Hand-over note after the customer visit

The customer is a household brand that sells online across Europe. It wants a robot vacuum that also mops, with a dock that empties it. Volume is 60,000 sets a year. The shelf price is €299, so the set may cost €125 to make.

**What sends such products back:** hair round the brushes, robots that miss their dock, and courier damage. Owners must be able to take out the brushes without tools. The packed set must survive 0.8 m drops.

**The robot**
- turns round inside a 400 mm gap and passes under furniture 110 mm off the floor
- crosses 20 mm sills, the highest that barrier-free housing allows
- finds its way at night and under beds
- gives at least 3,500 Pa of suction, and runs for an hour at full power
- carries 200 ml of dust and 240 ml of water, 0.3 kg in all
- keeps its wet cloth off rugs with a 4 mm pile

**The dock**
- with the robot parked and the mains plug in, takes no more than 600 mm from the wall, the depth of a worktop
- is at most 340 mm wide, and 500 mm high when shut
- stores at least 2 litres of dust, which the owner never touches
- runs on 230 V and draws no more than 830 W
- meets EN 60335 for household appliances

The set weighs no more than 7.5 kg without its carton.

**Our side:** we mould and assemble small appliances. We have side cores but no two-shot moulding. Final assembly is by hand with electric screwdrivers, so the line wants few kinds of screw. Motors, optics and the battery pack are bought.

## Design

## What the floor and the wall demand

I allow 3.7 kg for the robot; with 0.3 kg of water and dust it presses on the floor with 39 N. The hardest regular climbs are the dock's own ramp and, on leaving, the edge of the wells that hold the parked tyres. The 400 mm gap and the 600 mm depth settle the layout.

| Question | Chosen | Rejected, and why |
|---|---|---|
| Robot's plan | Round, wheels on the centre line, 355 mm over the bumper strip | Square nose, 350 wide: its corners sweep 2 × 175 × √2 = 495 mm |
| Finding its way | Lidar turret, 98 mm high | Camera under the roof: lower, but blind at night |
| Docking | In reverse | Nose in: the suction mouth would have to cross a bumper that moves 3.5 mm |
| Tower | Overhangs the parked robot | Wholly behind it: 352 + 240 = 592 mm, with 8 mm left for the plug |
| Dust store | Paper bag with a card collar | Bagless bin: the owner meets the dust |
| Wheel drive | Brushed motor, moulded spur gears | Bought metal gearboxes: our own gears suit €125 better |

## Keeping the wheels on the ground

Each wheel sits on an arm that swings 23° about a pivot 69 mm ahead, so it drops 69 × sin 23° = 27 mm. The spring's rate is 1.48 N/mm; stretched 23.5 mm it pulls 35 N, 25 mm above the pivot. That gives 35 × 25 / 69 = 12.7 N at the wheel. Two wheels push 25 N, by estimate a little less than the weight on them, so on a flat floor the arms rest on their stops and the body keeps its height.

A full tank sits about 115 mm behind the axle: 0.24 × 115 = 28 kg mm. A 0.199 kg steel block 112.5 mm ahead gives back 22, and the battery also lies forward.

| Axis | Needed | Available |
|---|---|---|
| Wheel, 7.3° ramp plus 0.2 rolling drag | 39 × 0.33 / 2 × 0.035 = 0.23 N m | 0.25 rated, 0.8 peak |
| Wheel, out of the dock's well, 25° plus the same drag | 39 × 0.61 / 2 × 0.035 = 0.42 N m, briefly | 0.8 peak |
| Roller, 1,200 rpm | 0.06 N m, estimate | 0.07 rated, 0.35 peak |
| Side brush, 150 rpm | 0.04 N m, estimate | 0.05 rated, 0.25 peak |
| Mop lift, 3 mm crank | 5.3 N × 3 mm = 0.016 N m | 0.06 rated |

Wheels and side brushes share one train, (46/12)³ = 56:1. All gears have one module, so the five motors of the wheels, roller and side brushes take the same pinion, and one cluster gear is used eight times.

## Picking up dust, and hair

The roller hangs in a deck that rises 5.2 mm at the roller. Its blades reach 0.6 mm into the floor plane. A snap-on guard releases it without tools. The side brushes pull off by hand: two ridges in each soft hub catch 0.2 mm deep in a groove round the square shaft, which side cores mould. A silicone lip joins the deck to the dust box and slides on a seat curved about the deck's pivot.

Dust, filter, water and pump share one rear module that pulls out by hand. The mop rises 6 mm, to 5 mm above the floor. The crank only lifts; lowered, the mop floats on two light springs.

## Getting home, and emptying

Rails funnel the tyres from about 10 mm of side play to 1.5 mm, and a well holds each tyre. A one-fold bellows seals the emptying port. The plate under the robot also steadies the overhanging tower, so the dock needs no ballast.

Air goes through the base, up a 32 mm pipe, through the bag and down into the blower. A clear cover under the bend gives access to blockages. At 22 kPa the lid is pressed on with 0.022 × 138 × 150 = 455 N, so lid and chamber are ribbed. The exhaust leaves through 30 slots of 1.7 × 13 mm, 663 mm², about the pipe's bore of 633 mm².

## What each piece is made of

At 60,000 a year, moulds pay for nearly everything. They ask for draft, even walls and rounded inside corners.

| Pieces | Material | Process |
|---|---|---|
| Chassis, shell, bumper, arms, housings, deck, module body | ABS | Injection moulding |
| Dock base, sleeve, band, bag chamber, board cover | ABS V0 | Injection moulding |
| Recess panel; blower shroud | PC V0; PP V0 | Injection moulding |
| Lidar dome, sensor windows, latch | PC that passes infrared | Injection moulding |
| Pinion; cluster and axle gears | PA6; PA6-GF30 | Injection moulding |
| Step, roller and brush gears | Acetal | Injection moulding |
| Tyre; side brush | TPE; TPU | Injection moulding |
| Boot, mouth seal; blower mount | Silicone; EPDM | Compression moulding |
| Roller blades; gaskets; mop cloth | NBR; foam; felt | Die cutting |
| Dock pipe; roller core, bag rails | PVC; ABS | Extruded, sawn; the pipe's ends also turned |
| Axles, caster stem | C10C steel | Cold heading; the stem's groove is turned |
| Contacts | Phosphor bronze | Progressive die |

Without two-shot moulding, the tyre is a separate ring of 60.6 mm bore stretched over a 62 mm hub. A stock pipe saves a long mould for the dock's duct.

Bought parts include the motors, both fans, lidar, line lasers, sensors, pump, filter, bag and a 14.4 V, 5.2 Ah pack. The blower alone draws 800 / 230 = 3.5 A, so the mains inlet is a 10 A C18; a C8 stops at 2.5 A.

## Wiring and assembly by hand

One main board has its sockets along the edges. Sockets with different pins differ in series or number of ways. Leads to the arms and deck have slack; those to the shell, pack and tower have loops, so they plug in while the part is held aside. The dock's mains wiring stays below the bag chamber, with its boards under a cover.

Wheel modules, side drives, deck and rear module are built apart; all but the last are lowered into the chassis. Fan, mop lift, bumper, main board, lidar and shell follow; battery, roller, brushes and module go in last. The dock's tower drops over its base, and the pipe finds its O-ring. One 2.9 × 9.5 screw serves sixteen joints. For service, the battery has its own door.

## Check against the brief

- **400 mm gap:** met, 355 mm; only the side brushes reach farther: their soft arms sweep 368 mm, and the bristles beyond them bend.
- **110 mm furniture:** met, 98 mm.
- **20 mm sills:** missed. The strip clears by 1.4 mm, but the tyre meets a square edge at 65°, too steep to grip from standstill. It needs a run-up. With only the caster up, the belly also lands on the edge before the tyres reach it: 12 + 20 × 32 / 134 = 17 mm. The belly there must lie above 20 − 20 × 32 / 134 = 15.2 mm, and so must the heads of the door's rear screws, which hang below it. That takes room from the battery's door and the deck's right pivot ear, and the tyres need teeth that hook the edge; the climb is then to be tested. The 15.2 mm serve only sills at least 134 − 32 = 102 mm deep: a narrower one lets the caster down first, and any belly under 20 mm then lands on it. Whether the sprung wheels still push the robot across must be worked out.
- **Night use:** met; the lidar brings its own light.
- **3,500 Pa:** the fan is rated at 4,000; to be tested at the floor.
- **One hour:** 75 Wh / 68 W = 66 minutes (fan 40 W, roller 12, wheels and side brushes 8, the rest about 8); to be tested.
- **200 ml dust, 240 ml water:** estimated at 230 and 240; to be tested by filling.
- **4 mm pile:** the raised cloth is 5 mm above the floor, but tyres sink; to be tested.
- **600 mm depth:** met, 507 mm over the mains inlet's flange, with 93 left for the plug.
- **Dock 340 × 500 mm:** met, 303 × 434.
- **2 litres, untouched:** to be tested; the bag opens to 124 × 133 × 142 mm, 2.3 litres. It lifts out by its card, but 2 litres stand 142 × 2 / 2.3 = 123 mm high, which buries the card's 30 mm hole, 90 to 120 mm up; left open, it would spill. So the bag has a flap inside, 36 mm wide, which laps the hole by (36 − 30) / 2 = 3 mm all round. The blower's air lifts it, and it springs back when the air stops. Filling to 2 litres, whether the flap still shuts in that much dust, and clean removal are to be tested.
- **230 V, 830 W:** to be tested: 800 W for the blower, and 16.8 V × 1 A = 17 W for charging, about 25 W with losses, leave only 5 W.
- **7.5 kg:** met by estimate, 6.7 kg.
- **Brushes out without tools:** met for the roller, and by estimate for the side brushes, which snap onto their shafts; a screw would need a driver. Each ridge presses like a stamp of 0.8 mm radius on soft TPU, about 40 MPa when confined, and gives way by 0.2 mm at 2 × 40 × 0.8 × 0.2 = 13 N. On 30° flanks with 0.3 friction, two ridges let go at 2 × 13 × 1.06 = 28 N, which fingers can pull; to be tested.
- **Few kinds of screw:** partly met; 91 of the 112 screws are of two kinds, but there are seven kinds in all. The steel block is counterbored for the 9.5 mm screw; a plain one would need an eighth kind, 22 mm long.
- **Drops, finding the dock, hair in the brushes, EN 60335:** to be tested. The packing that must take the 0.8 m drops isn't in the model yet.
- **€125:** not costed, so not shown; parts, moulds and assembly must be costed before release. Shared gears, brushed motors and stock pipe serve it.

Weak spots that remain:
- At full float the inside of the throat's lip passes only about 0.6 mm below the dust box's inlet, which leaves little for tolerances; their chain must be worked out before release.
- The filter has only 260 cm² of medium, all that the module has room for.
- Charging at 1 A takes over five hours.
- Suction inside the 68 mm bore of the blower's foam seal lifts the blower with 80 N against 11 N of weight; the foam above must hold it down. Its ring has 4,222 mm², so it needs a grade that bears 69 / 4,222 = 16 kPa before the blower leaves its mount; to be tested.
- The arm's spring peg carries 16 MPa all the time, not counting the notch at its sharp root. The root needs a fillet, and creep must then be tested.

## Stopped by sills

The model that follows has neither the higher belly nor the toothed tyres yet. Its release waits for both, and for the open points above.

design.py (build123d, millimetres) builds the pieces and their assembly, and ends with product, the parts list, where each made piece names the folder of its shop programs. Its other words: bodies: what moves as one, the first standing still; joins: how the copies of a body hold; joints: a tree, each at 0 in the pose drawn; stops: copies that meet at the end of a range; couples: gears, screws, belts and cables; followers: pushed along until they touch; springs: their two ends; cables: drawn only; order: each copy with the way it comes from, and how far; show: about six seconds of the product at work; bends: pressed aside as the other moves; limbs: a latch, tab or flap that bends as part of its piece; yearly: how many are made in a year; spec: the ratings, loads, sizes and flows of such a product; drives: what moves each axis; tools: tool points with their payload. Part 1 of 4:

FILE: design.py
"""Lidar robot vacuum and mop with its self-emptying dock."""

import functools
from math import acos, atan2, cos, degrees, hypot, radians, sin, sqrt, tan

from build123d import *

# x is the robot's right and y its forward direction. The robot's heights count from the plane that its wheels stand on.

SIDES = (1, -1)  # right, left
DRAFT = 0.6
WALL = 2.2
PLAY = 0.3
TIGHT = 0.04
GLUE_GAP = 0.1
ROOT_R, RIB_R, CORE_R = 1, 0.8, 1.2  # in the hidden inside corners of mouldings, about half their wall
GATE_ROOM = 0.7  # over the vestige of a gate
PILOT, CLEAR, BOSS = 2.3, 3.2, 6.4  # for 2.9 mm thread-forming screws
SMALL_PILOT, SMALL_CLEAR, SMALL_BOSS = 1.75, 2.5, 5  # for 2.2 mm ones

# Robot, outside
RIM_R, RIM_Z, RIM_LEAN = 175, 14, 2
SHOULDER_Z, LIP_R, LIP_Z = 76.5, 170.3, 80.2
TOP_R, TOP_FLAT_R, TOP_Z = 166.3, 160, 79
ROOF_Z, ROOF_TOP = 75, 77.2
SKIRT_Z = 23.4
SHELL_END_Y, BUMPER_END_Y = -3, 1.5
SHUT_OFF = 4  # lean of the faces on which the moulds' halves meet
STRIP_R, STRIP_Z, STRIP_TOP = 177.5, 21.4, 28
GRILLE_FROM, GRILLE_STEP, GRILLE_Z, GRILLE_PITCH, GRILLE_SLOT = -31.8, 4.45, 43.5, 3.9, 1.6
BAND_X, BAND_Z, BAND_TOP = 123.5, 29.5, 73.5
EYE_ANGLE, EYE_Z, EYE_SIZE = 65.5, 52, 33
PANE_Y0, PANE_Y1, PANE_Z, PANE_TOP = 14, 53, 31, 73.5
LIDAR_Y, LIDAR_HOLE, LIDAR_DOME, LIDAR_CAP, LIDAR_TOP, LIDAR_RING = 76, 82, 70, 75, 98, 50
KEY_Y, KEY_PITCH, KEY_D, KEY_STRIP = 3, 22, 14, (61, 19)
PLATE_GATE, KEY_STRIP_GATE = (0, -15), (KEY_PITCH / 2, KEY_Y)
LATCH_X, LATCH_Y = 31, -143
MODULE_X, MODULE_Z, MODULE_TOP = 131, 14.5, 67.7
SEAM_X, SEAM_Z = 75, 61.5
PORT_X, PORT_Z, PORT_TOP = 28, 18.5, 40.5
NICHE_X0, NICHE_X1, NICHE_Z, NICHE_TOP = 42.5, 68.5, 42, 64.5
CONTACT_X, CONTACT_W, CONTACT_T = 48, 6, 0.4

# Chassis
BELLY_Z, BELLY_R, FLOOR_Z = 12, 150, 14.2
REAR_R, FRONT_R, FRONT_Z = 173.3, 168.5, 21.2
BAY_X, BAY_Y, WING_Y = 80.6, -62.5, -113
POST_TOP = 64
BATTERY = (135, 38, 38)
BATTERY_Y, WELL_TOP = 70, 53
PLUG_BAY, BATTERY_SOCKET = (24, 50, 21, 52), (40, 28)  # room beside the pack for its lead, and for fingers at its plug
BUMPER_TRAVEL, BUMPER_SIDE, BUMPER_CAM, BUMPER_POST, SWITCH_ANGLE = 3.5, 2.3, 25, 5.9, 45
SPRING_X, SPRING_Y, SPRING_Z, BUMPER_SPRING = 30, 147, 26.7, 16
CASTER_Y, CASTER_TRAIL, CASTER_D, CASTER_ROOF, CASTER_TOP = 140, 6, 20, 24.5, 38
CLIFF_Z = 19.5
CARPET, SPEAKER = (0, 26), (-108, -82)
HOMING_Y, HOMING_EAR = -126, 71.4
WEIGHT, WEIGHT_Y, WEIGHT_Z, WEIGHT_SEAT = (50, 35, 15), 112.5, CASTER_ROOF + WALL, 2.5  # the seat is the steel left under the screws' heads
BOARD_Z, KEY_BOARD_Z, PCB = 60, 68.5, 1.6
LIDAR_SEAT, LIDAR_FLANGE, LASER_Z = 61, 67, 45

# Gears, all of one module
GEAR_M, GEAR_SHIFT, BACKLASH, GEAR_W = 0.6, 0.3, 0.14, 4
PINION_TEETH, WHEEL_TEETH, STEP_TEETH = 12, 46, 24
STAGE = GEAR_M * (PINION_TEETH + WHEEL_TEETH) / 2
LONG_STAGE = GEAR_M * (STEP_TEETH + WHEEL_TEETH) / 2
LEVELS = (2.5, 6.9, 11.3)  # of the gears, from the motor's face
CASE_R, CASE_WALL, CASE_DEEP, CASE_SHALLOW = 16.8, 2, 15.7, 11.3
MOTOR_HOLES = 17
PIN_GIVE = 0.25  # a case places its gear pins; in what covers it the second pin has a long hole

# Drive wheels
TRACK, TYRE_D, TYRE_W, HUB_D, TREADS, TYRE_STRETCH = 230, 70, 20, 62, 20, 0.7
AXLE_Z = TYRE_D / 2
AXLE_D, GEAR_SEAT, AXLE_FROM, AXLE_TO = 5, 4.5, -18.5, 19.3
ARM_X, ARM_LENGTH, ARM_DROP = 126.5, 69, 23
HOOK_PEG, HOOK_D, STOP_PEG, STOP_D, ANCHOR_Y = (72, 25), 5, (72, 32.9), 5.6, -2
ARM_SPRING, SPRING_HEIGHT = HOOK_PEG[0] - HOOK_D / 2 - ANCHOR_Y, AXLE_Z + HOOK_PEG[1]
HOUSING_Z, HOUSING_TOP = 22, 73.5
ARM_SCREWS = [(-19.2, 0), (60, 11), (60, -11)]

# Roller deck
ROLLER_Y, ROLLER_D, CORE_D, CORE_FROM, CORE_TO = -15, 40, 22, -75.8, 71.5
ROLLER_Z = ROLLER_D / 2
HOOD_R, HOOD_X, HOOD_Z, HOOD_PARTING = 21.5, 79, 4, 15
DECK_PIVOT, DECK_FLOAT, TRAIN_ANGLE = (42, 22), 5.2, 30
BLADE_R = ROLLER_D / 2 + 0.6  # the blades press on the floor; the bristles reach only into carpet
THROAT_X, THROAT_Z, THROAT_TOP, THROAT_Y = 28, 22, 42, -50
SEAT_R, LIP_SQUEEZE, BIN_INLET = 102.6, 0.6, (-25, 25, 29, 43)  # the boot's seat is curved about the deck's pivot
HATCH = (-96, 97, -44.5, 14)
SNAP_X, CATCH_W = 46, 9.4
HOOD_SCREWS = [(-33, 39), (-22, 46)]
ROLLER_CASE_SCREWS = [(-19.2, 0), (17, -19.2), (34, 19.2)]

# Side brushes
BRUSH_X, BRUSH_Y, BRUSH_ANGLE = 110, 105, -20
HUB_Z, ARM_END, TUFT_HOLE, BRUSH_SNAP = 5.8, 32, 2.5, 14.2
TUFT_FROM, TUFT_BEND, TUFT_TO, TUFT_D, TUFT_Z = 22, 49, 88, 2.6, 9  # short enough for the tips to pass clear of the tyres
TUFT_DROOP, TUFT_HANG = 6, 10  # as the floor bends the bristles up, and as they hang free
SIDE_TRAIN, BUSH_Z = 168, 17.5
SIDE_LUGS = [(26, 20), (26, -20)]

# Fan, mop and rear module
FAN_X, FAN_Y, FAN_Z, FAN_D, FAN_W, FAN_SEAT = 84.4, -82, 44, 56, 22, 27
ROD_X, ROD_Y, MOP_Z, MOP_LIFT, CRANK_Z, LIFT_FACE, BRACKET_Z = 60, -54, 9, 6, 64, -44, 57
EXHAUST_Z, EXHAUST_SHELF, EXHAUST_TOP, EXHAUST_WALL, EXHAUST_SCREW = 39, FAN_Z + 17, 72, 1.6, (141, -76)
GUIDE_TOP, YOKE_Z, MOP_SPRING_X, CRANK_LUG = 56, CRANK_Z + MOP_LIFT / 2 - 4, 50.5, 3
MOP_SPRING = YOKE_Z - FLOOR_Z
ROD_GIVE = 0.5  # the right guide places the mop, the left one is a long hole
DRIP, HOSE_D, HOSE_Y, HOSE_NOTCH = (44, -132), 3.6, -124, (8, 6.2)
MOP_X, MOP_T, CLOTH_T = 100, 2.6, 4
PLUG_X, PLUG_Z = 96, 60
FILLER = (-55, -88)
FILTER_X, FILTER_T, FILTER_TOP, PLEAT = 47, 22, MODULE_TOP - 3.45, 2.4
LID_TAB, DISH_DEEP = (10, -115), 5.5
BIN_MOUTH = (-24, 74, -109, -68)
SEAT_Y, FLAP_SCREW = -150, (14, 36.3)
TAIL_Y, TAIL_Z, CONTACT_Y = -139, 62, -166.2
LATCH_POST = (14, -168.8)

# Dock
# Plate and foot are low, so that the docked robot stands level with its caster on the floor and its raised mop passes over the plate
STAND = 3
DOCKED = -4  # reversed this far, the wheels lie in their wells, and the contacts and the mouth's seal are pressed
DOCK_WALL, TOWER_LEAN = 2.6, 0.55
TOWER_FRONT, TOWER_BACK, TOWER_FRONT_X, TOWER_BACK_X, TOWER_BULGE, TOWER_TOP = 92.5, 332, 84.5, 92, 10, 410.3
TOWER_FRONT_R, TOWER_BACK_R = 49, 55
FOOT_Z, SKIRT_GAP, FACE_Y = 16, 0.4, 188
PLATE_X, PLATE_Y, PLATE_EDGE = 151.5, -37, 4
RAIL_X, RAIL_Z, FUNNEL, APRON_Y = (TRACK + TYRE_W) / 2 + 1.5, 8, 9, 58
WELL_Z, CREST_Y, TRACK_X = 1.4, -11, (TRACK - TYRE_W) / 2 - 3
ARCH_Z, ARCH_SLOPE, ARCH_Y, ARCH_R, RIBBON, RIBS = 144, 0.2, 259, 36, 22.5, 6  # ARCH_Z is at y = 140
VENT_Y, VENT_PITCH, VENT_LONG = 141, 15.3, 13
LID_Z, LID_FRONT, LID_BACK, LID_HIGH, LID_SLOPE = 407, 101, 277.5, 415, 6
TRAY_Z, TRAY_BACK, RIM_BLEND = 404, 308, 0.8
HINGE_X, HINGE_Y, HINGE_Z, LID_SWING = 33, 283.5, 413.5, 114
CHAMBER_X, CHAMBER_Y0, CHAMBER_Y1, CHAMBER_Z, CHAMBER_RIB = 69, 112, 262, 250, 8
DUCT_Y, DUCT_D, DUCT_Z, HUMP_X, HUMP_Y, HUMP_TOP = 282, 32, 363, 32, FACE_Y + 5, 47
BLOWER_Y, BLOWER_D, SHROUD_Z, SHROUD_TOP = 190, 106, 131, 241
DOCK_BOARD_Z, COVER_TOP, SUPPLY_Z, CLEANOUT_Z = 68, 102, 22, 5.4
TONGUE_Y, TONGUE_Z, BEACON_Y, BEACON_PITCH = 177, 27, 216, 6


def pairs(*points):
    """Each point and its mirror image on the left."""
    return [(side * x, y) for x, y in points for side in SIDES]


def polar(r, angle, x=0, y=0):
    return x + r * cos(radians(angle)), y + r * sin(radians(angle))


# Places of screws and sensors
POSTS = pairs((32, 112), (155, 44), (140, -54), (128, -100))
HOUSING_SCREWS = [(112, -44.4), (152.4, -10), (82.9, 66)]
BOARD_SCREWS = pairs((79, -52), (58, 41))
KEY_SCREWS = pairs((36, KEY_Y))
LIDAR_SCREWS = pairs((41, 60), (41, 84))
DOME_SCREWS = [polar(46, angle, 0, LIDAR_Y) for angle in (90, 205, 335)]
LASER_SCREWS = pairs((28.5, 138))
DOOR_SCREWS = pairs((15, 98), (10, 42))
BUMPER_POSTS = pairs((45.5, 154), (160, 27))
DECK_SCREWS = pairs((70.3, 37.4))
BRACKET_SCREWS = pairs((42, -48.6))
FAN_SCREWS = [(114.5, FAN_Y - 21), (114.5, FAN_Y + 21), (128, FAN_Y)]
TALL_BOSSES = [(BOARD_SCREWS, BOARD_Z), (LASER_SCREWS, LASER_Z), (BRACKET_SCREWS, BRACKET_Z), ([EXHAUST_SCREW], EXHAUST_Z)]
WALL_SENSORS = pairs((155.5, 29))
HOMING_SCREWS = pairs((32, HOMING_Y))
CLIFFS = [(side * x, y, side * angle) for x, y, angle in ((67, 144, -25), (158, -30, 90)) for side in SIDES]
BUMPER_SWITCHES = [Location((side * 156, 2, 0), (0, 0, -side * SWITCH_ANGLE)) for side in SIDES]
DROP_SWITCH = (129.5, 46.3)
WEIGHT_SCREWS = pairs((17, 109))
CHAMBER_SCREWS = pairs((CHAMBER_X + 4.6, 151.5), (CHAMBER_X + 4.6, 222.5), (30, CHAMBER_Y0 - 4.6), (30, CHAMBER_Y1 + 4.6))
SHROUD_SCREWS = pairs((47, BLOWER_Y - 47), (47, BLOWER_Y + 47))
DOCK_BOARD_SCREWS = pairs((68, 204), (68, 250))
SUPPLY_SCREWS = [(-56, 214), (-56, 286)]
DISPLAY_SCREWS = pairs((42, 186))
CLEANOUT_SCREWS = pairs((37, 228), (37, 272))
FEET = pairs((56, 304), (76, 226), (RAIL_X + 10, 60))
PANEL_SCREWS, SLEEVE_SCREWS = pairs((59.5, FOOT_Z + 9)), pairs((22, FOOT_Z + 7))
TONGUE_SEATS, TONGUE_LEADS = pairs((CONTACT_X, TONGUE_Z)), pairs((CONTACT_X, TONGUE_Z - 6))
INLET, MAGNET, BAG_EYE = (0, 39), (0, 105.8), (28, 335)
BLOWER_LEAD = polar(41, 20, 0, BLOWER_Y)
INLET_CUT = (27.5, 20)  # panel cut-out of an IEC 60320 C18 inlet


# Sketches and features


def discs(d, *places):
    with BuildSketch() as sketch:
        with Locations(*(places or [(0, 0)])):
            Circle(d / 2)
    return sketch.sketch


def outline(points, r=0):
    """A polygon; a third number in a point is that corner's own radius."""
    with BuildSketch() as sketch:
        with BuildLine():
            Polyline(*(p[:2] for p in points), close=True)
        make_face()
        for p in points:
            if radius := p[2] if len(p) > 2 else r:
                fillet(sketch.vertices().sort_by_distance((p[0], p[1], 0))[0], radius)
    return sketch.sketch


def rect(x0, x1, y0, y1, r=0):
    (x0, x1), (y0, y1) = sorted((x0, x1)), sorted((y0, y1))
    return outline([(x0, y0), (x1, y0), (x1, y1), (x0, y1)], r)


def centred(w, h, r=0, at=(0, 0), angle=0):
    return rect(-w / 2, w / 2, -h / 2, h / 2, r).moved(Location(at, angle))


def slot(a, b, d):
    with BuildSketch() as sketch:
        with Locations(((a[0] + b[0]) / 2, (a[1] + b[1]) / 2)):
            SlotCenterToCenter(hypot(b[0] - a[0], b[1] - a[1]), d, rotation=degrees(atan2(b[1] - a[1], b[0] - a[0])))
    return sketch.sketch


def long_hole(d, at, give, angle=0):
    """The far hole of a pair: as wide as the near one, and longer by give each way."""
    return slot(polar(-give, angle, *at), polar(give, angle, *at), d)


def merged(*sketches, less=(), within=None, grow=0):
    with BuildSketch() as sketch:
        for one in sketches:
            add(one)
        for one in less:
            add(one, mode=Mode.SUBTRACT)
        if within:
            add(within, mode=Mode.INTERSECT)
        if grow:
            offset(amount=grow, kind=Kind.INTERSECTION)
    return sketch.sketch


def prism(sketches, start, end, lean=DRAFT, along="z"):
    """Sketches extruded from start to end, their sides leaning in by lean. Along x a sketch lies in (y, z), along y in (x, z)."""
    plane, sign = {"z": (Plane.XY, 1), "x": (Plane.YZ, 1), "y": (Plane.XZ, -1)}[along]
    base, solids = plane.offset(sign * start), []
    way = plane.z_dir * sign * (end - start)
    for sketch in sketches if isinstance(sketches, list) else [sketches]:
        for face in sketch.faces():
            solid = Solid.extrude(base * face, way)
            if lean:
                flanks = [f for f in solid.faces() if abs(f.normal_at().dot(plane.z_dir)) < 0.5]
                solid = solid.draft(flanks, Plane(base.origin, z_dir=way), lean)
            solids.append(solid)
    return solids


def pad(sketches, start, end, lean=DRAFT, along="z"):
    add(prism(sketches, start, end, lean, along))


def pocket(sketches, start, end, lean=DRAFT, along="z"):
    add(prism(sketches, start, end, lean, along), mode=Mode.SUBTRACT)


def well(sketches, mouth, end, radius=RIB_R):
    """Pockets whose floors are rounded into their walls."""
    add([solid.fillet(radius, solid.edges().filter_by_position(Axis.Z, end - 0.01, end + 0.01)) for solid in prism(sketches, mouth, end)], mode=Mode.SUBTRACT)


def holes(d, places, start, end, along="z"):
    pocket(discs(d, *places), start, end, 0, along)


def seats(d, places, mouth, end):
    """Bores for a press fit, each with a lead-in."""
    holes(d, places, mouth, end)
    pocket(discs(d + 0.5, *places), mouth, mouth + (0.35 if end > mouth else -0.35), 40)


def blend(radius, where=lambda at: True, among=Select.ALL, least=0):
    """Rounds the sharp inside corners of the piece as it stands, or of its last feature, that have their middle in a given place and a least length."""
    chosen, normals, corners = {edge for edge in edges(among) if edge.length > least and where(edge @ 0.5)}, {}, []
    for face in faces():
        for edge in face.edges():
            if edge in chosen:
                normal = face.normal_at(edge @ 0.5)
                if edge in normals and normal.cross(normals[edge]).dot(edge % 0.5) < -0.5:
                    corners.append(edge)
                normals[edge] = normal
    fillet(corners, radius)


def level(*heights):
    return lambda at: any(abs(at.Z - z) < 0.05 for z in heights)


def flared(*sections):
    """A solid ruled through placed sketches."""
    return Solid.make_loft([section.face().outer_wire() for section in sections], ruled=True)


def across(sketch, y):
    """A sketch in (x, z), set at y."""
    return Plane.XZ.offset(-y) * sketch


def trim(sketch, start, end, lean=0, along="z"):
    add(prism(sketch, start, end, lean, along), mode=Mode.INTERSECT)


def turned(profile, at=(0, 0)):
    """A profile of (radius, z) revolved about an upright axis."""
    with BuildPart() as part:
        revolve(Plane.XZ * outline(profile).face(), Axis.Z)
    return part.part.solid().moved(Location(at) * Rot(0, 0, 90))


def bosses(places, foot, top, d=BOSS, pilot=PILOT, deep=8.5):
    """Screw bosses, each with a lead-in to its pilot hole."""
    way = 1 if top > foot else -1
    pad(discs(d, *places), top, foot, -DRAFT)
    holes(pilot, places, top, top - way * deep)
    pocket(discs(pilot + 0.6, *places), top, top - way * 0.4, 40)


def mirrored(shape, about=Plane.YZ):
    with BuildPart() as part:
        add(shape)
        mirror(about=about, mode=Mode.REPLACE)
    return part.part


def rim(z):
    """The radius of the robot's wall at a height."""
    return RIM_R - (z - RIM_Z) * tan(radians(RIM_LEAN))


def drum(inset=0, z0=0, z1=90):
    """All that lies within the robot's wall."""
    return turned([(0, z0), (rim(z0) - inset, z0), (rim(z1) - inset, z1), (0, z1)])


def skin(outer, inner, z0=20, z1=80):
    return turned([(rim(z0) - inner, z0), (rim(z0) - outer, z0), (rim(z1) - outer, z1), (rim(z1) - inner, z1)])


def shut_off(z):
    """The radius at which cavity and core meet beyond the end of the robot's wall: it crosses the wall from outside at the foot to inside at the shoulder."""
    return RIM_R - 0.5 - (z - SKIRT_Z) * tan(radians(SHUT_OFF))


def wall_ends(y, way):
    """All beyond the two ends of a wall that goes half round. Each end has two facets, drafted toward cavity and core, which meet on the shut-off."""
    fall = 9 * tan(radians(DRAFT)) / tan(radians(SHUT_OFF))
    r = shut_off(SKIRT_Z)
    ridge = [(r - 9, y - way * fall), (r, y), (r + 9, y - way * fall), (r + 9, y + way * 20), (r - 9, y + way * 20)]
    rise = 85 - SKIRT_Z
    return [Solid.extrude(Pos(0, 0, SKIRT_Z) * outline([(side * a, b) for a, b in ridge]).face(), (side * (shut_off(85) - r), 0, rise)) for side in SIDES]


def strip_section(start, heading, runs, turns, t=CONTACT_T, r=1):
    """A bent strip from its side: flat runs with bends of inner radius r between them; its lower face begins at start."""
    at, faces = Vector(start), []
    for run, turn in zip(runs, [*turns, 0]):
        ahead, left = Vector(polar(1, heading)), Vector(polar(1, heading + 90))
        faces.append(outline([tuple(p)[:2] for p in (at, at + ahead * run, at + ahead * run + left * t, at + left * t)]))
        at += ahead * run
        if turn:
            centre = at + left * (r + t if turn > 0 else -r)
            swing = lambda p, share: centre + (p - centre).rotate(Axis.Z, turn * share)
            with BuildSketch() as bend:
                with BuildLine():
                    for p in (at, at + left * t):
                        ThreePointArc(p, swing(p, 0.5), swing(p, 1))
                    Line(at, at + left * t)
                    Line(swing(at, 1), swing(at + left * t, 1))
                make_face()
            faces.append(bend.sketch)
            at, heading = swing(at, 1), heading + turn
    return merged(*faces)


# Frames of the gear trains: x runs from the output to the motor, z from the motor's face into the case.
ARM_FRAMES = [Plane((side * ARM_X, 0, AXLE_Z), x_dir=(0, 1, 0), z_dir=(side, 0, 0)).location for side in SIDES]
SIDE_FRAMES = [Plane((side * BRUSH_X, BRUSH_Y, FRONT_Z + CASE_DEEP), x_dir=(side * cos(radians(SIDE_TRAIN)), sin(radians(SIDE_TRAIN)), 0), z_dir=(0, 0, -1)).location for side in SIDES]
ROLLER_FRAME = Plane((-HOOD_X, ROLLER_Y, ROLLER_Z), x_dir=(0, *polar(1, TRAIN_ANGLE)), z_dir=(-1, 0, 0)).location
PINS, MOTOR_AT = [(STAGE, 0), (2 * STAGE, 0)], 3 * STAGE
ROLLER_MOTOR_AT = LONG_STAGE + STAGE


def placed(frame, x, y=0, z=0):
    return tuple((frame * Pos(x, y, z)).position)


def in_roller_frame(y, z):
    return tuple((ROLLER_FRAME.inverse() * Pos(-HOOD_X, y, z)).position)[:2]


# The robot's body


def belly(rise=0):
    """All that lies under the chassis' dished floor, raised by rise."""
    slope = (SKIRT_Z - 0.9 - BELLY_Z) / (REAR_R - BELLY_R)
    return turned([(0, -60), (330, -60), (330, BELLY_Z + rise + 30 * slope), (BELLY_R + 30, BELLY_Z + rise + 30 * slope), (BELLY_R, BELLY_Z + rise), (0, BELLY_Z + rise)])


def heels(inset=0, back=WING_Y):
    """Beside the rear module the floor keeps its full depth out to the rim."""
    with BuildPart() as part:
        z = RIM_Z + inset
        add(turned([(140, z), (REAR_R - 0.15 - inset, z), (REAR_R - inset, SKIRT_Z + inset), (140, SKIRT_Z + inset)]))
        trim(outline([(back, z), (-100 - inset / 3, z), (-85 - inset / 3, z + 10), (back, z + 10)]), -180, 180, along="x")
    return part.part


def housing_plan(grow=0, side=1):
    corners = [(101.3, -41), (149, -41), (149, 79.5), (86.3, 79.5), (86.3, 35), (101.3, 35)]
    return merged(outline([(side * x, y) for x, y in corners], 6), grow=grow)


def plug_bay(grow=0):
    x0, x1, y0, y1 = PLUG_BAY
    return rect(x0 - grow, x1 + grow, y0 - grow, y1 + grow, 2 + grow)


def door_plan(grow=0):
    ears = [slot((x, y), (x, BATTERY_Y), 9 + 2 * grow) for x, y in DOOR_SCREWS]
    return merged(centred(146 + 2 * grow, 46 + 2 * grow, 4 + grow, (0, BATTERY_Y)), plug_bay(2.5 + grow), *ears)


def side_seats(grow):
    """The raised floors under the two side gearboxes."""
    seats = []
    for frame in SIDE_FRAMES:
        lugs = [slot(placed(frame, x)[:2], placed(frame, x, y)[:2], 7.6 + 2 * grow) for x, y in SIDE_LUGS]
        seats.append(merged(slot(placed(frame, 0)[:2], placed(frame, MOTOR_AT)[:2], 30 + 2 * grow), *lugs))
    return seats


def switch_pegs(x, y):
    return [(x - 3.25, y + 2), (x + 3.25, y + 2)]


def squares(size, places, r=0):
    return [centred(size, size, r, at) for at in places]


def cliffs(w, h):
    return [centred(w, h, 0, (x, y), angle) for x, y, angle in CLIFFS]


def rod_guides(d):
    return [discs(d, (ROD_X, ROD_Y)), long_hole(d, (-ROD_X, ROD_Y), ROD_GIVE)]


def on_floor(*standing):
    """Walls, posts and ribs that stand on the chassis' floor, each with a fillet round its foot."""
    solids = []
    for solid in standing:
        span = solid.bounding_box()
        with BuildPart() as rooted:
            pad(rect(span.min.X - 2, span.max.X + 2, span.min.Y - 2, span.max.Y + 2), BELLY_Z, FLOOR_Z, 0)
            add(solid)
            blend(RIB_R)
        solids.append(rooted.part.solid())
    add(solids)


def make_chassis():
    housing_screws = pairs(*HOUSING_SCREWS)
    side_screws = [placed(frame, *lug)[:2] for frame in SIDE_FRAMES for lug in SIDE_LUGS]
    side_pins = [placed(frame, *pin)[:2] for frame in SIDE_FRAMES for pin in PINS]
    brushes = pairs((BRUSH_X, BRUSH_Y))
    with BuildPart() as part:
        # dished floor, lower and shorter behind the bumper
        add(turned([(0, BELLY_Z), (REAR_R, BELLY_Z), (REAR_R, SKIRT_Z), (169.8, SKIRT_Z), (BELLY_R - 0.5, FLOOR_Z), (0, FLOOR_Z)]))
        pocket(rect(-180, 180, SHELL_END_Y, 180), FRONT_Z, 30, 0)
        add(heels(WALL, WING_Y + 2), mode=Mode.SUBTRACT)
        # bay of the rear module, with the guides of the mop
        for side in SIDES:
            bay = [(36, BAY_Y), (BAY_X, BAY_Y), (BAY_X, WING_Y), (126, WING_Y), (126, WING_Y + 2.7), (BAY_X + 2.7, WING_Y + 2.7), (BAY_X + 2.7, BAY_Y + 2.7), (36, BAY_Y + 2.7)]
            x, w = side * ROD_X, 4 if side > 0 else 4 + ROD_GIVE
            guide = outline([(x - w, BAY_Y + 1.5), (x + w, BAY_Y + 1.5), (x + w, ROD_Y + 4, 3.7), (x - w, ROD_Y + 4, 3.7)])
            on_floor(prism(outline([(side * x, y) for x, y in bay]), BELLY_Z, MODULE_TOP)[0] + prism(guide, GUIDE_TOP, BELLY_Z, -DRAFT)[0])
        # wells and seats
        on_floor(*prism([housing_plan(0.2, side) for side in SIDES], BELLY_Z, HOUSING_Z), *prism(side_seats(WALL), BELLY_Z, FRONT_Z))
        pad(discs(10.4, *housing_screws), BELLY_Z, HOUSING_Z)
        pad(door_plan(WALL), BELLY_Z, FLOOR_Z + 2)
        pad(merged(centred(145.4, 45.4, 4, (0, BATTERY_Y)), plug_bay(WALL)), BELLY_Z, WELL_TOP + WALL)
        on_floor(*prism(discs(46.6, (0, CASTER_Y)), BELLY_Z, CASTER_ROOF + WALL))
        pad(discs(8.6, (0, CASTER_Y)), CASTER_ROOF, CASTER_TOP)
        pad(cliffs(24, 12), BELLY_Z, 27)
        pad([discs(19.6, CARPET), discs(32, SPEAKER), *rod_guides(12.6)], BELLY_Z, 21)
        on_floor(*prism(squares(10.6, POSTS), BELLY_Z, POST_TOP))
        # stiffening ribs
        ribs = [rect(-66, 66, 35.4, 37)] + [rect(side * x0, side * x1, y0, y1) for side in SIDES for x0, x1, y0, y1 in ((82, 136, -54.8, -53.2), (5, 28, 111.2, 112.8), (148, 166, 57, 58.6))]
        on_floor(*prism(ribs, BELLY_Z, 20))
        # cradles of the deck's pivots and of the bumper's springs, seats of the bumper's switches
        for side in SIDES:
            pad(rect(side * 71, side * 75, 38, 46.5), BELLY_Z, DECK_PIVOT[1] + 1.7)
            x = side * SPRING_X
            pad(rect(x - 5, x + 5, SPRING_Y - 2, SPRING_Y + 5), BELLY_Z, SPRING_Z + 5)
            pocket(rect(x - 3.3, x + 3.3, SPRING_Y, SPRING_Y + 6), SPRING_Z + 5, CASTER_ROOF - 6)
            pad(rect(x - 0.8, x + 0.8, SPRING_Y - 1, SPRING_Y + 5), BELLY_Z, SPRING_Z - 3)
        pad([rect(-5.5, 5.5, 0.4, 3.6).moved(frame) for frame in BUMPER_SWITCHES], BELLY_Z, SKIRT_Z)
        pad(discs(2 - GLUE_GAP, *(placed(frame, *peg)[:2] for frame in BUMPER_SWITCHES for peg in switch_pegs(0, 0))), SKIRT_Z - 1, SKIRT_Z + 5.5, 0)
        # screw bosses
        for places, top in TALL_BOSSES:
            on_floor(*prism(squares(BOSS, places), top - 9.5, BELLY_Z, -DRAFT))
            bosses(places, top - 9.5, top, d=BOSS - 0.4, deep=9)
        pad([rect(x - 0.8, x + 0.8, y, BATTERY_Y - 21.5) for x, y in BOARD_SCREWS[2:]], BOARD_Z - 9.5, BELLY_Z, -DRAFT)
        blend(RIB_R, lambda at: abs(at.Y - BATTERY_Y + 22.5) < 0.2 and 30 < at.Z < 40)  # where ribs and the plug's bay meet the battery's well
        # webs that tie the board's front posts to the rib and to the plug's bay, and leave no deep slit for the mould
        pad([rect(x - 2.8, x + 2.8, 36.2, y) for x, y in BOARD_SCREWS[2:]], BELLY_Z, 19.5)
        pad(rect(PLUG_BAY[1] + 1, BOARD_SCREWS[2][0], 39, 43), BELLY_Z, 22)
        bosses(FAN_SCREWS, BELLY_Z, FAN_SEAT, deep=9)
        bosses(DOOR_SCREWS, BELLY_Z, 23, deep=1)
        bosses(WEIGHT_SCREWS, BELLY_Z, WEIGHT_Z, deep=11)
        bosses(DECK_SCREWS, BELLY_Z, DECK_PIVOT[1] + 1.7, d=5.8, deep=7.2)
        bosses(BUMPER_POSTS, BELLY_Z, SKIRT_Z + PLAY, d=BUMPER_POST, deep=12)
        bosses(LIDAR_SCREWS, WELL_TOP, LIDAR_SEAT, SMALL_BOSS, SMALL_PILOT, 5.6)
        add(belly() - heels(), mode=Mode.SUBTRACT)
        pocket(rect(-180, 180, -180, WING_Y), 0, 80, 0)
        pocket(merged(rect(-180, 180, SHELL_END_Y, 180), less=[discs(2 * FRONT_R)]), 0, 40, 0)
        # from below: openings, wells and the cores of posts and bosses
        pocket([housing_plan(-1.9, side) for side in SIDES], BELLY_Z, HOUSING_Z)
        pocket([rect(*HATCH, 2), rect(-35.8, 35.8, BAY_Y + 2, HATCH[2] + 1)], BELLY_Z, FLOOR_Z + 0.5, 0)
        well(side_seats(0), BELLY_Z, FRONT_Z - WALL)
        pad(discs(13.6, *brushes) + discs(SMALL_BOSS, *side_pins), FRONT_Z - 1, 16.8)
        pad(discs(SMALL_BOSS, *side_pins[1::2]), FRONT_Z - 1, FRONT_Z + 4.5)
        holes(8, brushes, BELLY_Z, 30)
        holes(10 - TIGHT, brushes, BUSH_Z, 30)
        holes(2.05, side_pins[::2], 30, FRONT_Z - 3.2)
        pocket([long_hole(2.05, at, PIN_GIVE, side * SIDE_TRAIN) for side, at in zip(SIDES, side_pins[1::2])], 30, FRONT_Z - 3.2, 0)
        pocket(door_plan(0.2), BELLY_Z, FLOOR_Z - 0.2, 0)
        well(merged(centred(141, 41, 2, (0, BATTERY_Y)), plug_bay()), BELLY_Z, WELL_TOP)
        crush = [rect(x - 0.9, x + 0.9, BATTERY_Y + side * (BATTERY[1] / 2 - 0.05), BATTERY_Y + side * 21.6) for x in (-45, 18) for side in SIDES]
        pad(crush + [rect(side * (BATTERY[0] / 2 + 0.05), side * 71.6, BATTERY_Y - 0.9, BATTERY_Y + 0.9) for side in SIDES], WELL_TOP + 0.5, 26)
        well(discs(42.2, (0, CASTER_Y)), BELLY_Z, CASTER_ROOF)
        pocket(squares(7.2, POSTS, CORE_R), BELLY_Z, POST_TOP - 2)
        pocket(discs(6.4, *housing_screws), BELLY_Z, HOUSING_Z - 2)
        pocket(rod_guides(9.2), BELLY_Z, 19)
        for places, top in TALL_BOSSES:
            pocket(squares(4.2, places, CORE_R), BELLY_Z, top - 11.2)
        pocket(squares(3.2, FAN_SCREWS, CORE_R), BELLY_Z, FAN_SEAT - 11)
        holes(CLEAR, POSTS + housing_screws + side_screws, BELLY_Z, POST_TOP)
        holes(PILOT, DOOR_SCREWS, BELLY_Z, 23)
        holes(4.25, [(0, CASTER_Y)], BELLY_Z, CASTER_TOP)
        pocket(rod_guides(4.2), GUIDE_TOP, 19, -0.52)
        holes(1.6, pairs((MOP_SPRING_X, ROD_Y - 1.8), (MOP_SPRING_X, ROD_Y + 1.8)), BELLY_Z, FLOOR_Z)  # eyes for the mop's springs
        pocket(centred(18.6, 11, 2, BATTERY_SOCKET), WELL_TOP - 1, 60, 0)
        # from above: sensors, speaker, fan inlet, plug and pivots
        pocket(cliffs(20.2, 8.2), 27, CLIFF_Z)
        pocket(cliffs(17, 5.4), BELLY_Z, CLIFF_Z)
        pocket([discs(16.1, CARPET), discs(28.1, SPEAKER)], 21, FLOOR_Z)
        holes(13, [CARPET], BELLY_Z, 15)
        holes(3, [SPEAKER] + [polar(7, 60 * k, *SPEAKER) for k in range(6)], BELLY_Z, 15)
        notch = [(FAN_Y - 22.5, 70), (FAN_Y - 21.5, FAN_Z - 21.5, 10), (FAN_Y + 17.5, FAN_Z - 21.5, 10), (FAN_Y + 18.5, 70)]
        pocket(outline(notch), BAY_X - 1, BAY_X + 4, 0, "x")
        pocket(rect(PLUG_X - 8.1, PLUG_X + 8.1, WING_Y - 1, WING_Y + 4), MODULE_TOP, PLUG_Z - 3)
        pocket([rect(side * 68, side * 76, DECK_PIVOT[0] - 1.65, DECK_PIVOT[0] + 1.65) for side in SIDES], 25, DECK_PIVOT[1] - 1.5)
    return part.part


def grille(side, depth=WALL + 1):
    """Five rows of five exhaust slots."""
    slots = []
    for row in range(5):
        z = GRILLE_Z + row * GRILLE_PITCH
        for column in range(5):
            y0, y1 = (polar(rim(z), GRILLE_FROM + GRILLE_STEP * column + a)[1] for a in (0, GRILLE_STEP - 0.45))
            slots.append(rect(y0, y1, z - GRILLE_SLOT / 2, z + GRILLE_SLOT / 2))
    return [s - drum(depth) for s in prism(slots, side * 180, side * 140, 0, "x")]


def module_face(grow=0):
    """The rear module seen from behind."""
    x, top = MODULE_X + grow, MODULE_TOP + grow
    return outline([(-x - 0.5, 10), (x + 0.5, 10), (x - 0.2, top, 8 + grow), (0.2 - x, top, 8 + grow)])


def latch_plan(grow=0):
    x = LATCH_X + grow
    return outline([(-x, -180), (x, -180), (x, LATCH_Y + grow, 7 + grow), (-x, LATCH_Y + grow, 7 + grow)])


def key_places():
    return [(k * KEY_PITCH, KEY_Y) for k in (-1, 0, 1)]


def key_strip_plan(grow=0):
    reach = (KEY_STRIP[0] - KEY_STRIP[1]) / 2
    return slot((-reach, KEY_Y), (reach, KEY_Y), KEY_STRIP[1] + 2 * grow)


def make_upper_shell():
    section = [(0, ROOF_Z), (168.6, ROOF_Z), (168.8, ROOF_TOP), (rim(ROOF_TOP) - WALL, ROOF_TOP), (rim(SKIRT_Z) - WALL, SKIRT_Z), (rim(SKIRT_Z), SKIRT_Z)]
    section += [(rim(SHOULDER_Z), SHOULDER_Z + 0.8), (LIP_R, LIP_Z), (TOP_R + 0.9, LIP_Z), (TOP_R + 0.4, ROOF_TOP), (0, ROOF_TOP)]
    with BuildPart() as part:
        add(turned(section))
        pocket(merged(rect(-185, 185, SHELL_END_Y + 1, 185), less=[discs(2 * TOP_R - 0.6)]), SKIRT_Z, 85)
        add([end - prism(discs(2 * TOP_R - 0.6), SKIRT_Z, 85, -DRAFT)[0] for end in wall_ends(SHELL_END_Y, 1)], mode=Mode.SUBTRACT)
        pocket(module_face(0.5), -100, -180, 0, "y")
        pocket(latch_plan(0.5), MODULE_TOP, 85)
        # ribs that hold the rear module down and catch its latch
        pad([rect(side * 77, side * 78.6, -146, -66) for side in SIDES], ROOF_Z, MODULE_TOP + PLAY)
        pad(rect(-14, 14, -140.2, -138), ROOF_Z, 71.5)
        pad([rect(-75, 75, -100.8, -99.3), rect(-75, 75, -66.8, -65.3), rect(-82, 82, 22, 23.5), rect(-70, 70, 134, 135.5)], ROOF_Z, 71)
        # well of the lidar
        pad(discs(LIDAR_HOLE + 4, (0, LIDAR_Y)), ROOF_Z, LIDAR_FLANGE + 2)
        pocket(discs(LIDAR_HOLE, (0, LIDAR_Y)), ROOF_TOP, LIDAR_FLANGE)
        bosses(POSTS, ROOF_Z, POST_TOP, deep=10)
        bosses(DOME_SCREWS, ROOF_Z, LIDAR_FLANGE + 2, SMALL_BOSS + 1.4, SMALL_PILOT, 6)
        bosses(KEY_SCREWS, ROOF_Z, KEY_BOARD_Z + PCB, SMALL_BOSS, SMALL_PILOT, 5.7)
        bosses(WALL_SENSORS, ROOF_Z, POST_TOP, SMALL_BOSS, SMALL_PILOT, 10)
        pad([rect(x - 4.5, x + 4.5, y - 10.6, y - 9.05) for x, y in WALL_SENSORS], ROOF_Z, POST_TOP - 2)  # ribs that aim the wall sensors
        bosses(HOMING_SCREWS, ROOF_Z, HOMING_EAR, SMALL_BOSS, SMALL_PILOT, ROOF_TOP - HOMING_EAR)
        blend(RIB_R, level(ROOF_Z), least=1)
        pocket(rect(-80, -76, HOMING_Y - 2, HOMING_Y + 2), MODULE_TOP, ROOF_Z)
        holes(KEY_D + 0.8, key_places(), 70, 80)
        pocket([discs(7, PLATE_GATE), discs(4, KEY_STRIP_GATE)], ROOF_TOP, ROOF_TOP - GATE_ROOM)  # under the gates of the top plate and the key strip
        add(grille(1) + grille(-1), mode=Mode.SUBTRACT)
    return part.part


def make_top_plate():
    with BuildPart() as part:
        add(turned([(0, ROOF_TOP), (TOP_R, ROOF_TOP), (TOP_R, TOP_Z - 0.8), (TOP_FLAT_R, TOP_Z), (0, TOP_Z)]))
        pocket([discs(LIDAR_HOLE, (0, LIDAR_Y)), key_strip_plan(0.2), latch_plan(0.4)], 70, 85, 0)
    return part.part


def make_key_strip():
    with BuildPart() as part:
        pad(key_strip_plan(), ROOF_TOP, TOP_Z + 0.2, 2)
        holes(KEY_D + 0.6, key_places(), 70, 85)
    return part.part


def make_keypad():
    with BuildPart() as part:
        pad(key_strip_plan(1), ROOF_Z, KEY_BOARD_Z + PCB)
        pocket(key_strip_plan(-0.5), KEY_BOARD_Z + PCB, ROOF_Z - 0.8)
        for at in key_places():
            add(turned([(0, 73.6), (2, 73.6), (2.3, ROOF_Z - 0.5), (KEY_D / 2, ROOF_Z - 0.5), (KEY_D / 2 - 0.1, TOP_Z), (KEY_D / 2 - 1, TOP_Z + 0.6), (0, TOP_Z + 0.6)], at))
    return part.part


def make_lidar_dome():
    r, z, at = LIDAR_DOME / 2, LIDAR_FLANGE, (0, LIDAR_Y)
    with BuildPart() as part:
        pad(merged(discs(LIDAR_HOLE + 4, at), *(slot(at, screw, 8) for screw in DOME_SCREWS)), z, z + 2, 0)
        pad(discs(2 * r + 0.4, at), z + 2, LIDAR_TOP - 2.8)
        blend(RIB_R)
        pocket(discs(2 * r - 3, at), z, LIDAR_TOP)
        holes(SMALL_CLEAR, DOME_SCREWS, z, z + 2)
    return part.part


def make_lidar_cap():
    r, top = LIDAR_CAP / 2, LIDAR_TOP - 1
    with BuildPart() as part:
        add(turned([(0, top - 1.8), (LIDAR_DOME / 2, top - 1.8), (LIDAR_DOME / 2 + 0.1, top - 4.5), (r - 0.8, top - 4.5), (r, top - 2), (r - 0.1, top), (0, top)]))
        pad(merged(centred(8, 15, at=polar(r, -66), angle=-66), less=[discs(LIDAR_DOME + 0.3)], within=discs(LIDAR_CAP - 1.7)), top - 4.5, top - 6)
    return part.part


RING_DEEP, DISC_T, DISC_BREAK = 0.2, 1, 0.3


def make_lidar_disc():
    r, edge = LIDAR_RING / 2, LIDAR_CAP / 2 - 0.5
    ring = [(r + RING_DEEP, DISC_T), (r, DISC_T - RING_DEEP), (r - RING_DEEP, DISC_T)]
    with BuildPart() as part:
        add(turned([(0, 0), (edge, 0), (edge, DISC_T - DISC_BREAK), (edge - DISC_BREAK, DISC_T), *ring, (0, DISC_T)]))
    return part.part


def band_plan(grow=0):
    return rect(-BAND_X - grow, BAND_X + grow, BAND_Z - grow, BAND_TOP + grow, 5 + grow)


def pane_plan(grow=0):
    return rect(PANE_Y0 - grow, PANE_Y1 + grow, PANE_Z - grow, PANE_TOP + grow, 6 + grow)


def bumper_windows():
    """The openings for the window band and the two side panes."""
    cutters = prism(band_plan(), 200, 100, 0, "y") + [prism(pane_plan(), side * 200, side * 150, 0, "x")[0] for side in SIDES]
    return [c - drum(WALL + 1) for c in cutters]


def make_bumper():
    section = [(rim(SKIRT_Z), SKIRT_Z), (rim(SHOULDER_Z), SHOULDER_Z + 0.8), (LIP_R, LIP_Z), (167.5, LIP_Z), (167.5, 78.8), (169.3, 78.8), (rim(76.5) - WALL, 76.5), (rim(SKIRT_Z) - WALL, SKIRT_Z)]
    with BuildPart() as part:
        add(turned(section))
        pocket(rect(-200, 200, -200, BUMPER_END_Y - 1), SKIRT_Z, 85, 0)
        add(wall_ends(BUMPER_END_Y + 0.3, -1), mode=Mode.SUBTRACT)
        add(bumper_windows(), mode=Mode.SUBTRACT)
    return part.part


def make_window_band():
    with BuildPart() as part:
        add(skin(0.3, WALL + 0.3) & prism(band_plan(-0.2), 100, 180, 0.05, "y")[0])
        add(skin(WALL, WALL + 1.1) & prism(rect(-104, 104, BAND_Z - 1.5, BAND_TOP + 1.3), 100, 180, 0, "y")[0])
        for angle in (EYE_ANGLE, 180 - EYE_ANGLE):
            eye = prism(centred(EYE_SIZE - 2, EYE_SIZE - 2, 5, (0, EYE_Z)), rim(EYE_Z) - 1.6, rim(EYE_Z) + 1, -40, "x")[0]
            add(eye.rotate(Axis.Z, angle), mode=Mode.SUBTRACT)
    return part.part


@functools.cache
def make_right_pane():
    with BuildPart() as part:
        add(skin(0.3, WALL + 0.3) & prism(pane_plan(-0.2), 150, 180, 0, "x")[0])
        add(skin(WALL, WALL + 1.1) & prism(rect(PANE_Y0 - 2, PANE_Y1 + 1, PANE_Z - 1.5, PANE_TOP + 1.3, 4), 150, 180, 0, "x")[0])
        add(skin(-1, 1.4) & prism(pane_plan(-3), 180, 150, 0, "x")[0], mode=Mode.SUBTRACT)
    return part.part


def make_left_pane():
    return mirrored(make_right_pane())

def bumper_eye(at):
    """The bumper floats on its posts: it gives backward and sideways, and its springs centre it in the V."""
    x, y, slack = *at, 0.15
    shoulder = slack + BUMPER_SIDE * tan(radians(BUMPER_CAM))
    half = [(BUMPER_SIDE, shoulder), (BUMPER_SIDE, shoulder + 0.8), (0.6, BUMPER_TRAVEL - slack)]
    with BuildSketch() as sketch:
        add(outline([(x, y + slack)] + [(x + a, y + b) for a, b in half] + [(x - a, y + b) for a, b in half[::-1]]))
        offset(amount=BUMPER_POST / 2 + 0.2)
    return sketch.sketch


def make_bumper_strip():
    inner, seat = rim(SKIRT_Z) - WALL - 0.2, rim(SKIRT_Z) + 0.1
    with BuildPart() as part:
        add(turned([(inner, STRIP_Z), (STRIP_R - 1.2, STRIP_Z), (STRIP_R, SKIRT_Z), (STRIP_R - 0.1, STRIP_TOP - 2), (STRIP_R - 1.4, STRIP_TOP), (seat + 0.1, STRIP_TOP), (seat, SKIRT_Z), (inner, SKIRT_Z)]))
        pocket(rect(-200, 200, -200, BUMPER_END_Y), STRIP_Z, 30, -DRAFT)
        # tabs that float on the chassis' posts, with the seats of the springs and the fingers for the switches
        for side, switch in zip(SIDES, BUMPER_SWITCHES):
            front = [(25, 180), (25, 158), (38, 158), (38, 152.5), (43, 149), (48, 149), (53, 152.5), (53, 180)]
            end = [(152.4, 37), (152.4, 21.5), (162.5, 11.4), (180, 11.4), (180, 37)]
            pad(merged(*(outline([(side * x, y) for x, y in tab][::side]) for tab in (front, end)), within=discs(2 * inner + 2)), STRIP_Z, SKIRT_Z, 0)
            x, y = side * SPRING_X, SPRING_Y + BUMPER_SPRING
            pad(rect(x - 4.8, x + 4.8, y - 3, y + 2), SKIRT_Z, SPRING_Z + 5)
            pocket(rect(x - 3.3, x + 3.3, y - 4, y), SPRING_Z + 5, SKIRT_Z)
            pad(rect(-side * 3.5, -side * 10.5, 11.65, 13.45).moved(switch), SKIRT_Z, SKIRT_Z + 6)
        pocket([bumper_eye(at) for at in BUMPER_POSTS], STRIP_Z, SKIRT_Z, 0)
        pocket(rect(-2.5, 2.5, inner - 1, seat - 0.1), SKIRT_Z, SKIRT_Z - GATE_ROOM)  # under the bumper's gate
    return part.part


def make_battery_door():
    with BuildPart() as part:
        pad(door_plan(), BELLY_Z, FLOOR_Z - 0.2, 0)
        pad([rect(x - 0.7, x + 0.7, BATTERY_Y - 17, BATTERY_Y + 17) for x in (-55, -20, 20, 55)], FLOOR_Z - 0.2, FLOOR_Z + 0.6)
        holes(CLEAR, DOOR_SCREWS, BELLY_Z, FLOOR_Z)
    return part.part


def make_counterweight():
    """It keeps the nose on the caster when the tank behind the wheels is full."""
    with BuildPart() as part:
        pad(centred(*WEIGHT[:2], at=(0, WEIGHT_Y)), 0, WEIGHT[2], 0)
        holes(CLEAR, WEIGHT_SCREWS, 0, WEIGHT[2])
        holes(6.5, WEIGHT_SCREWS, WEIGHT_SEAT, WEIGHT[2])  # counterbores, so that the usual screw reaches
    return part.part


def make_main_board():
    half = [(12, -16), (12, -38), (72, -38), (72, -57), (85, -57), (85, 32), (66, 34), (66, 46), (50, 46), (50, 34)]
    with BuildPart() as part:
        pad(outline(half + [(-x, y) for x, y in half[::-1]], 1), 0, PCB, 0)
        holes(CLEAR, BOARD_SCREWS, 0, PCB)
    return part.part


def make_key_board():
    with BuildPart() as part:
        pad(rect(-41, 41, KEY_Y - 19, KEY_Y + 12, 2), 0, PCB, 0)
        holes(2.7, KEY_SCREWS, 0, PCB)
    return part.part


# Gears and gear cases


@functools.cache
def teeth(count):
    """Involute teeth. A pinion has a tooth on its x axis and a wheel has a gap there."""
    shift, phase = (-GEAR_SHIFT, 180 / count) if count == WHEEL_TEETH else (GEAR_SHIFT, 0)
    pitch, pressure = GEAR_M * count / 2, radians(20)
    base, root, tip = pitch * cos(pressure), pitch + GEAR_M * (shift - 1.25), pitch + GEAR_M * (shift + 1)
    involute = lambda a: tan(a) - a
    thick = GEAR_M * (radians(90) + 2 * shift * tan(pressure)) - BACKLASH / 2
    half = lambda r: degrees(thick / 2 / pitch + involute(pressure) - involute(acos(min(base / r, 1))))
    start = max(base, root + 0.15)
    middle = start + 0.4 * (tip - start)
    edges = []
    for k in range(count):
        at = lambda r, way, n=k: Vector(polar(r, phase + 360 * n / count + way * half(r)))
        edges += [Edge.make_line(at(root, -1), at(start, -1)), Edge.make_three_point_arc(at(start, -1), at(middle, -1), at(tip, -1)), Edge.make_line(at(tip, -1), at(tip, 1))]
        edges += [Edge.make_three_point_arc(at(tip, 1), at(middle, 1), at(start, 1)), Edge.make_line(at(start, 1), at(root, 1)), Edge.make_line(at(root, 1), at(root, -1, k + 1))]
    return Face(Wire(edges))


def gear_wheel(z, hub):
    """A 46-tooth rim on a thin web."""
    pad(teeth(WHEEL_TEETH), z, z + GEAR_W, 0)
    web = merged(discs(22.4), less=[discs(hub)])
    pocket(web, z, z + 1, 10)
    pocket(web, z + GEAR_W, z + GEAR_W - 1, 10)


def make_pinion():
    with BuildPart() as part:
        pad(teeth(PINION_TEETH), 0, GEAR_W + 0.3, 0)
        pad(discs(4.4), GEAR_W + 0.3, 5.6)
        seats(2 - 2 * TIGHT, [(0, 0)], 0, 4.5)  # the shaft stops on the bore's floor
    return part.part


def cluster(count):
    with BuildPart() as part:
        gear_wheel(0, GEAR_M * (count + 3))
        pad(teeth(count), GEAR_W, 2 * GEAR_W + 0.5, 0)
        if count == STEP_TEETH:
            pocket(merged(discs(10), less=[discs(5)]), 0, 6, 1)
        holes(2.1, [(0, 0)], 0, 10)
    return part.part


def make_cluster_gear():
    return cluster(PINION_TEETH)


def make_step_gear():
    return cluster(STEP_TEETH)


def make_axle_gear():
    with BuildPart() as part:
        gear_wheel(0, 10)
        seats(GEAR_SEAT - TIGHT, [(0, 0)], 0, GEAR_W)
    return part.part


def snap_wedges(z, tip, half):
    """Two facing wedges: the ridges in a side brush's hub, or the grooves in its shaft."""
    return [outline([(side * tip, z - half), (side * tip, z + half), (side * (tip + 0.4), z + half + 0.7), (side * (tip + 0.4), z - half - 0.7)]) for side in SIDES]


def make_brush_gear():
    with BuildPart() as part:
        gear_wheel(LEVELS[2], 8)
        pocket(discs(32), LEVELS[2], LEVELS[2] + PLAY, 0)  # room for the next gear's end play
        pad(discs(5.4), LEVELS[2] + PLAY, 3)
        pad(discs(6.8), LEVELS[2] + GEAR_W, 20.4, 0)
        pad(centred(4.6, 4.6, 0.5), 20.4, 25, 0)
        pocket(discs(2.8), 3, 17.5)
        pocket(discs(1.8), 25, 19)  # keeps the wall even
        # a groove round the square, so that the side brush snaps on in any of its four positions
        for way in "xy":
            pocket(snap_wedges(FRONT_Z + CASE_DEEP - BRUSH_SNAP, 2, 0.1), -3, 3, 0, way)
    return part.part


def make_roller_gear():
    with BuildPart() as part:
        gear_wheel(LEVELS[1], 11.6)
        pad(discs(12.3), LEVELS[1] + 1, -0.5)
        blend(RIB_R, lambda at: hypot(at.X, at.Y) < 12)
        pocket(centred(7.2, 7.2, 0.6), -0.5, 8.6)
        pad(discs(4), LEVELS[1] + GEAR_W, CASE_SHALLOW + 2, 0)
    return part.part


def motor_screws(at):
    return [(at, side * MOTOR_HOLES / 2) for side in SIDES]


def case_plan(length, ears=(), d=SMALL_BOSS + 0.6):
    return merged(slot((0, 0), (length, 0), 2 * CASE_R), *(discs(d, ear) for ear in ears))


def gear_case(length, deep, motor, pins, flared=False):
    """A tub whose floor carries the motor and the gears' pins; pins maps each pin's place to the level of its gear."""
    pad(case_plan(length), *((deep, 0) if flared else (0, deep)), 1)
    well(slot((0, 0), (length, 0), 2 * CASE_R - 3.8), deep, CASE_WALL)
    for at, level in pins.items():
        pad(discs(SMALL_BOSS, at), level - 0.15, 1, -DRAFT)
    holes(2 - TIGHT / 2, list(pins), 0.7, deep)
    holes(6.5, [(motor, 0)], 0, CASE_WALL)
    holes(2.8, motor_screws(motor), 0, CASE_WALL)


ARM_CASE = 58.5


@functools.cache
def make_right_arm():
    pivot = (ARM_LENGTH, 0)
    with BuildPart() as part:
        gear_case(ARM_CASE, CASE_DEEP, MOTOR_AT, {PINS[0]: LEVELS[1], PINS[1]: LEVELS[0]})
        webs = [slot((x, y), (x, y * 1.2), SMALL_BOSS + 0.6) for x, y in ARM_SCREWS[1:]]
        pad([discs(SMALL_BOSS + 1.4, ARM_SCREWS[0]), slot(pivot, (ARM_LENGTH + 1.5, 0), 8.6), *webs], 0, CASE_DEEP, 1)
        pocket(discs(SMALL_PILOT + 0.05, *ARM_SCREWS), CASE_DEEP, 7)
        # bearing seat, inside the wheel
        pad(discs(15.4), 0, -10)
        pocket(discs(9), -5, CASE_WALL, -DRAFT)
        pocket(discs(11), -10, -5, 0.5)
        pocket(discs(11.8), -10, -9.5, 40)
        # horn with the pegs for the spring and for the stop
        pad(outline([(62, 13), (73, 6), (75, 30), (75, 36, 2), (69, 36, 2)]), 0, 3.2, 1)
        pad([discs(HOOK_D, HOOK_PEG), discs(STOP_D, STOP_PEG)], 3.2, CASE_DEEP)
        holes(4.15, [pivot], 0, 3)
        pocket(discs(4.8, pivot), CASE_DEEP, 3)
    return part.part


def make_left_arm():
    return mirrored(make_right_arm(), Plane.XZ)


def make_arm_cover():
    z, pivot = CASE_DEEP, (ARM_LENGTH, 0)
    with BuildPart() as part:
        pad(case_plan(ARM_CASE, ARM_SCREWS[:1]), z, z + 2, 0)
        pad([discs(9), discs(8, pivot), discs(SMALL_BOSS, *PINS)], z + 2, z + 4.3)
        pad(discs(SMALL_BOSS, PINS[1]), z, LEVELS[0] + 2 * GEAR_W + 0.75)
        holes(GEAR_SEAT + 0.15, [(0, 0)], z, z + 5)
        holes(4.15, [pivot], z, z + 5)
        pocket([discs(2.05, PINS[0]), long_hole(2.05, PINS[1], PIN_GIVE)], 0, z + 3.2, 0)
        holes(SMALL_CLEAR, ARM_SCREWS, z, z + 2)
    return part.part


def make_side_case():
    with BuildPart() as part:
        gear_case(MOTOR_AT, CASE_DEEP, MOTOR_AT, {PINS[0]: LEVELS[1], PINS[1]: LEVELS[0]}, flared=True)
        pad(discs(9), 1, 6)
        holes(5.55, [(0, 0)], 6, 2.8)
        pad(discs(BOSS + 0.8, *SIDE_LUGS), CASE_DEEP, 6)
        pocket(discs(PILOT + 0.1, *SIDE_LUGS), CASE_DEEP, 7.2)
    return part.part


ROLLER_CASE = 33


def hood_section(r, waist=0.0):
    """The roller's chamber from its end: a half round on two legs."""
    y, z = ROLLER_Y, ROLLER_Z
    with BuildSketch() as sketch:
        with BuildLine():
            ThreePointArc((y - r, z), (y, z + r), (y + r, z))
            leg = [(r, z), (r + 0.08, HOOD_PARTING), (r + 0.25 - waist, HOOD_Z)]
            Polyline(*((y + a, b) for a, b in leg), *((y - a, b) for a, b in leg[::-1]))
        make_face()
    return sketch.sketch


def make_roller_case():
    pivot, screws = in_roller_frame(*DECK_PIVOT), [in_roller_frame(*at) for at in HOOD_SCREWS]
    end_wall = outline([in_roller_frame(*at) + (3,) for at in ((-38.6, 4), (8.6, 4), (8.6, 30), (-8, 46), (-24, 50), (-38.6, 41))])
    with BuildPart() as part:
        pad(merged(end_wall, slot((34, 10), pivot, 9), discs(30, (ROLLER_MOTOR_AT, 0))), 0, CASE_WALL, 0)
        gear_case(ROLLER_CASE, CASE_SHALLOW, ROLLER_MOTOR_AT, {(LONG_STAGE, 0): LEVELS[0]})
        pad(discs(SMALL_BOSS + 1.2, *ROLLER_CASE_SCREWS), 0, CASE_SHALLOW, 1)
        pocket(discs(SMALL_PILOT + 0.05, *ROLLER_CASE_SCREWS), CASE_SHALLOW, 3)
        pad(discs(7.4, pivot), 0, -3.7)
        holes(3 - TIGHT, [pivot], -4, CASE_WALL)
        holes(12.45, [(0, 0)], 0, CASE_WALL)
        holes(SMALL_CLEAR, screws, 0, CASE_WALL)
    return part.part


def make_roller_cover():
    z = CASE_SHALLOW
    with BuildPart() as part:
        pad(case_plan(ROLLER_CASE, ROLLER_CASE_SCREWS), z, z + 2, 0)
        pad(discs(SMALL_BOSS, (LONG_STAGE, 0)), z + 2, z + 3)
        holes(2.05, [(LONG_STAGE, 0)], z, z + 1.8)
        holes(4.2, [(0, 0)], z, z + 2)
        holes(SMALL_CLEAR, ROLLER_CASE_SCREWS, z, z + 2)
    return part.part


# Drive wheels and caster

WHEEL_FROM = TRACK / 2 - TYRE_W / 2 - ARM_X
WHEEL_TO = WHEEL_FROM + TYRE_W


def make_wheel():
    r, z0, z1 = HUB_D / 2, WHEEL_FROM, WHEEL_TO
    with BuildPart() as part:
        add(turned([(0, AXLE_FROM), (8, AXLE_FROM), (10, z0), (r, z0), (r - 0.2, z1), (r - 2, z1), (r - 2.2, z0 + 2), (11, z0 + 2), (9, AXLE_FROM + 2), (5.2, AXLE_FROM + 2), (5, -11), (3.3, -11), (3.3, -10), (0, -10)]))
        pad([centred(r - 6, 1.5, at=polar(r / 2 + 1.5, 60 * k), angle=60 * k) for k in range(6)], z0 + 1, -11.5)
        add(turned([(0, z0), (10, z0), (8, AXLE_FROM), (0, AXLE_FROM)]), mode=Mode.SUBTRACT)
        blend(RIB_R, level(z0 + 2))
        holes(AXLE_D - TIGHT, [(0, 0)], z0, 0)
    return part.part
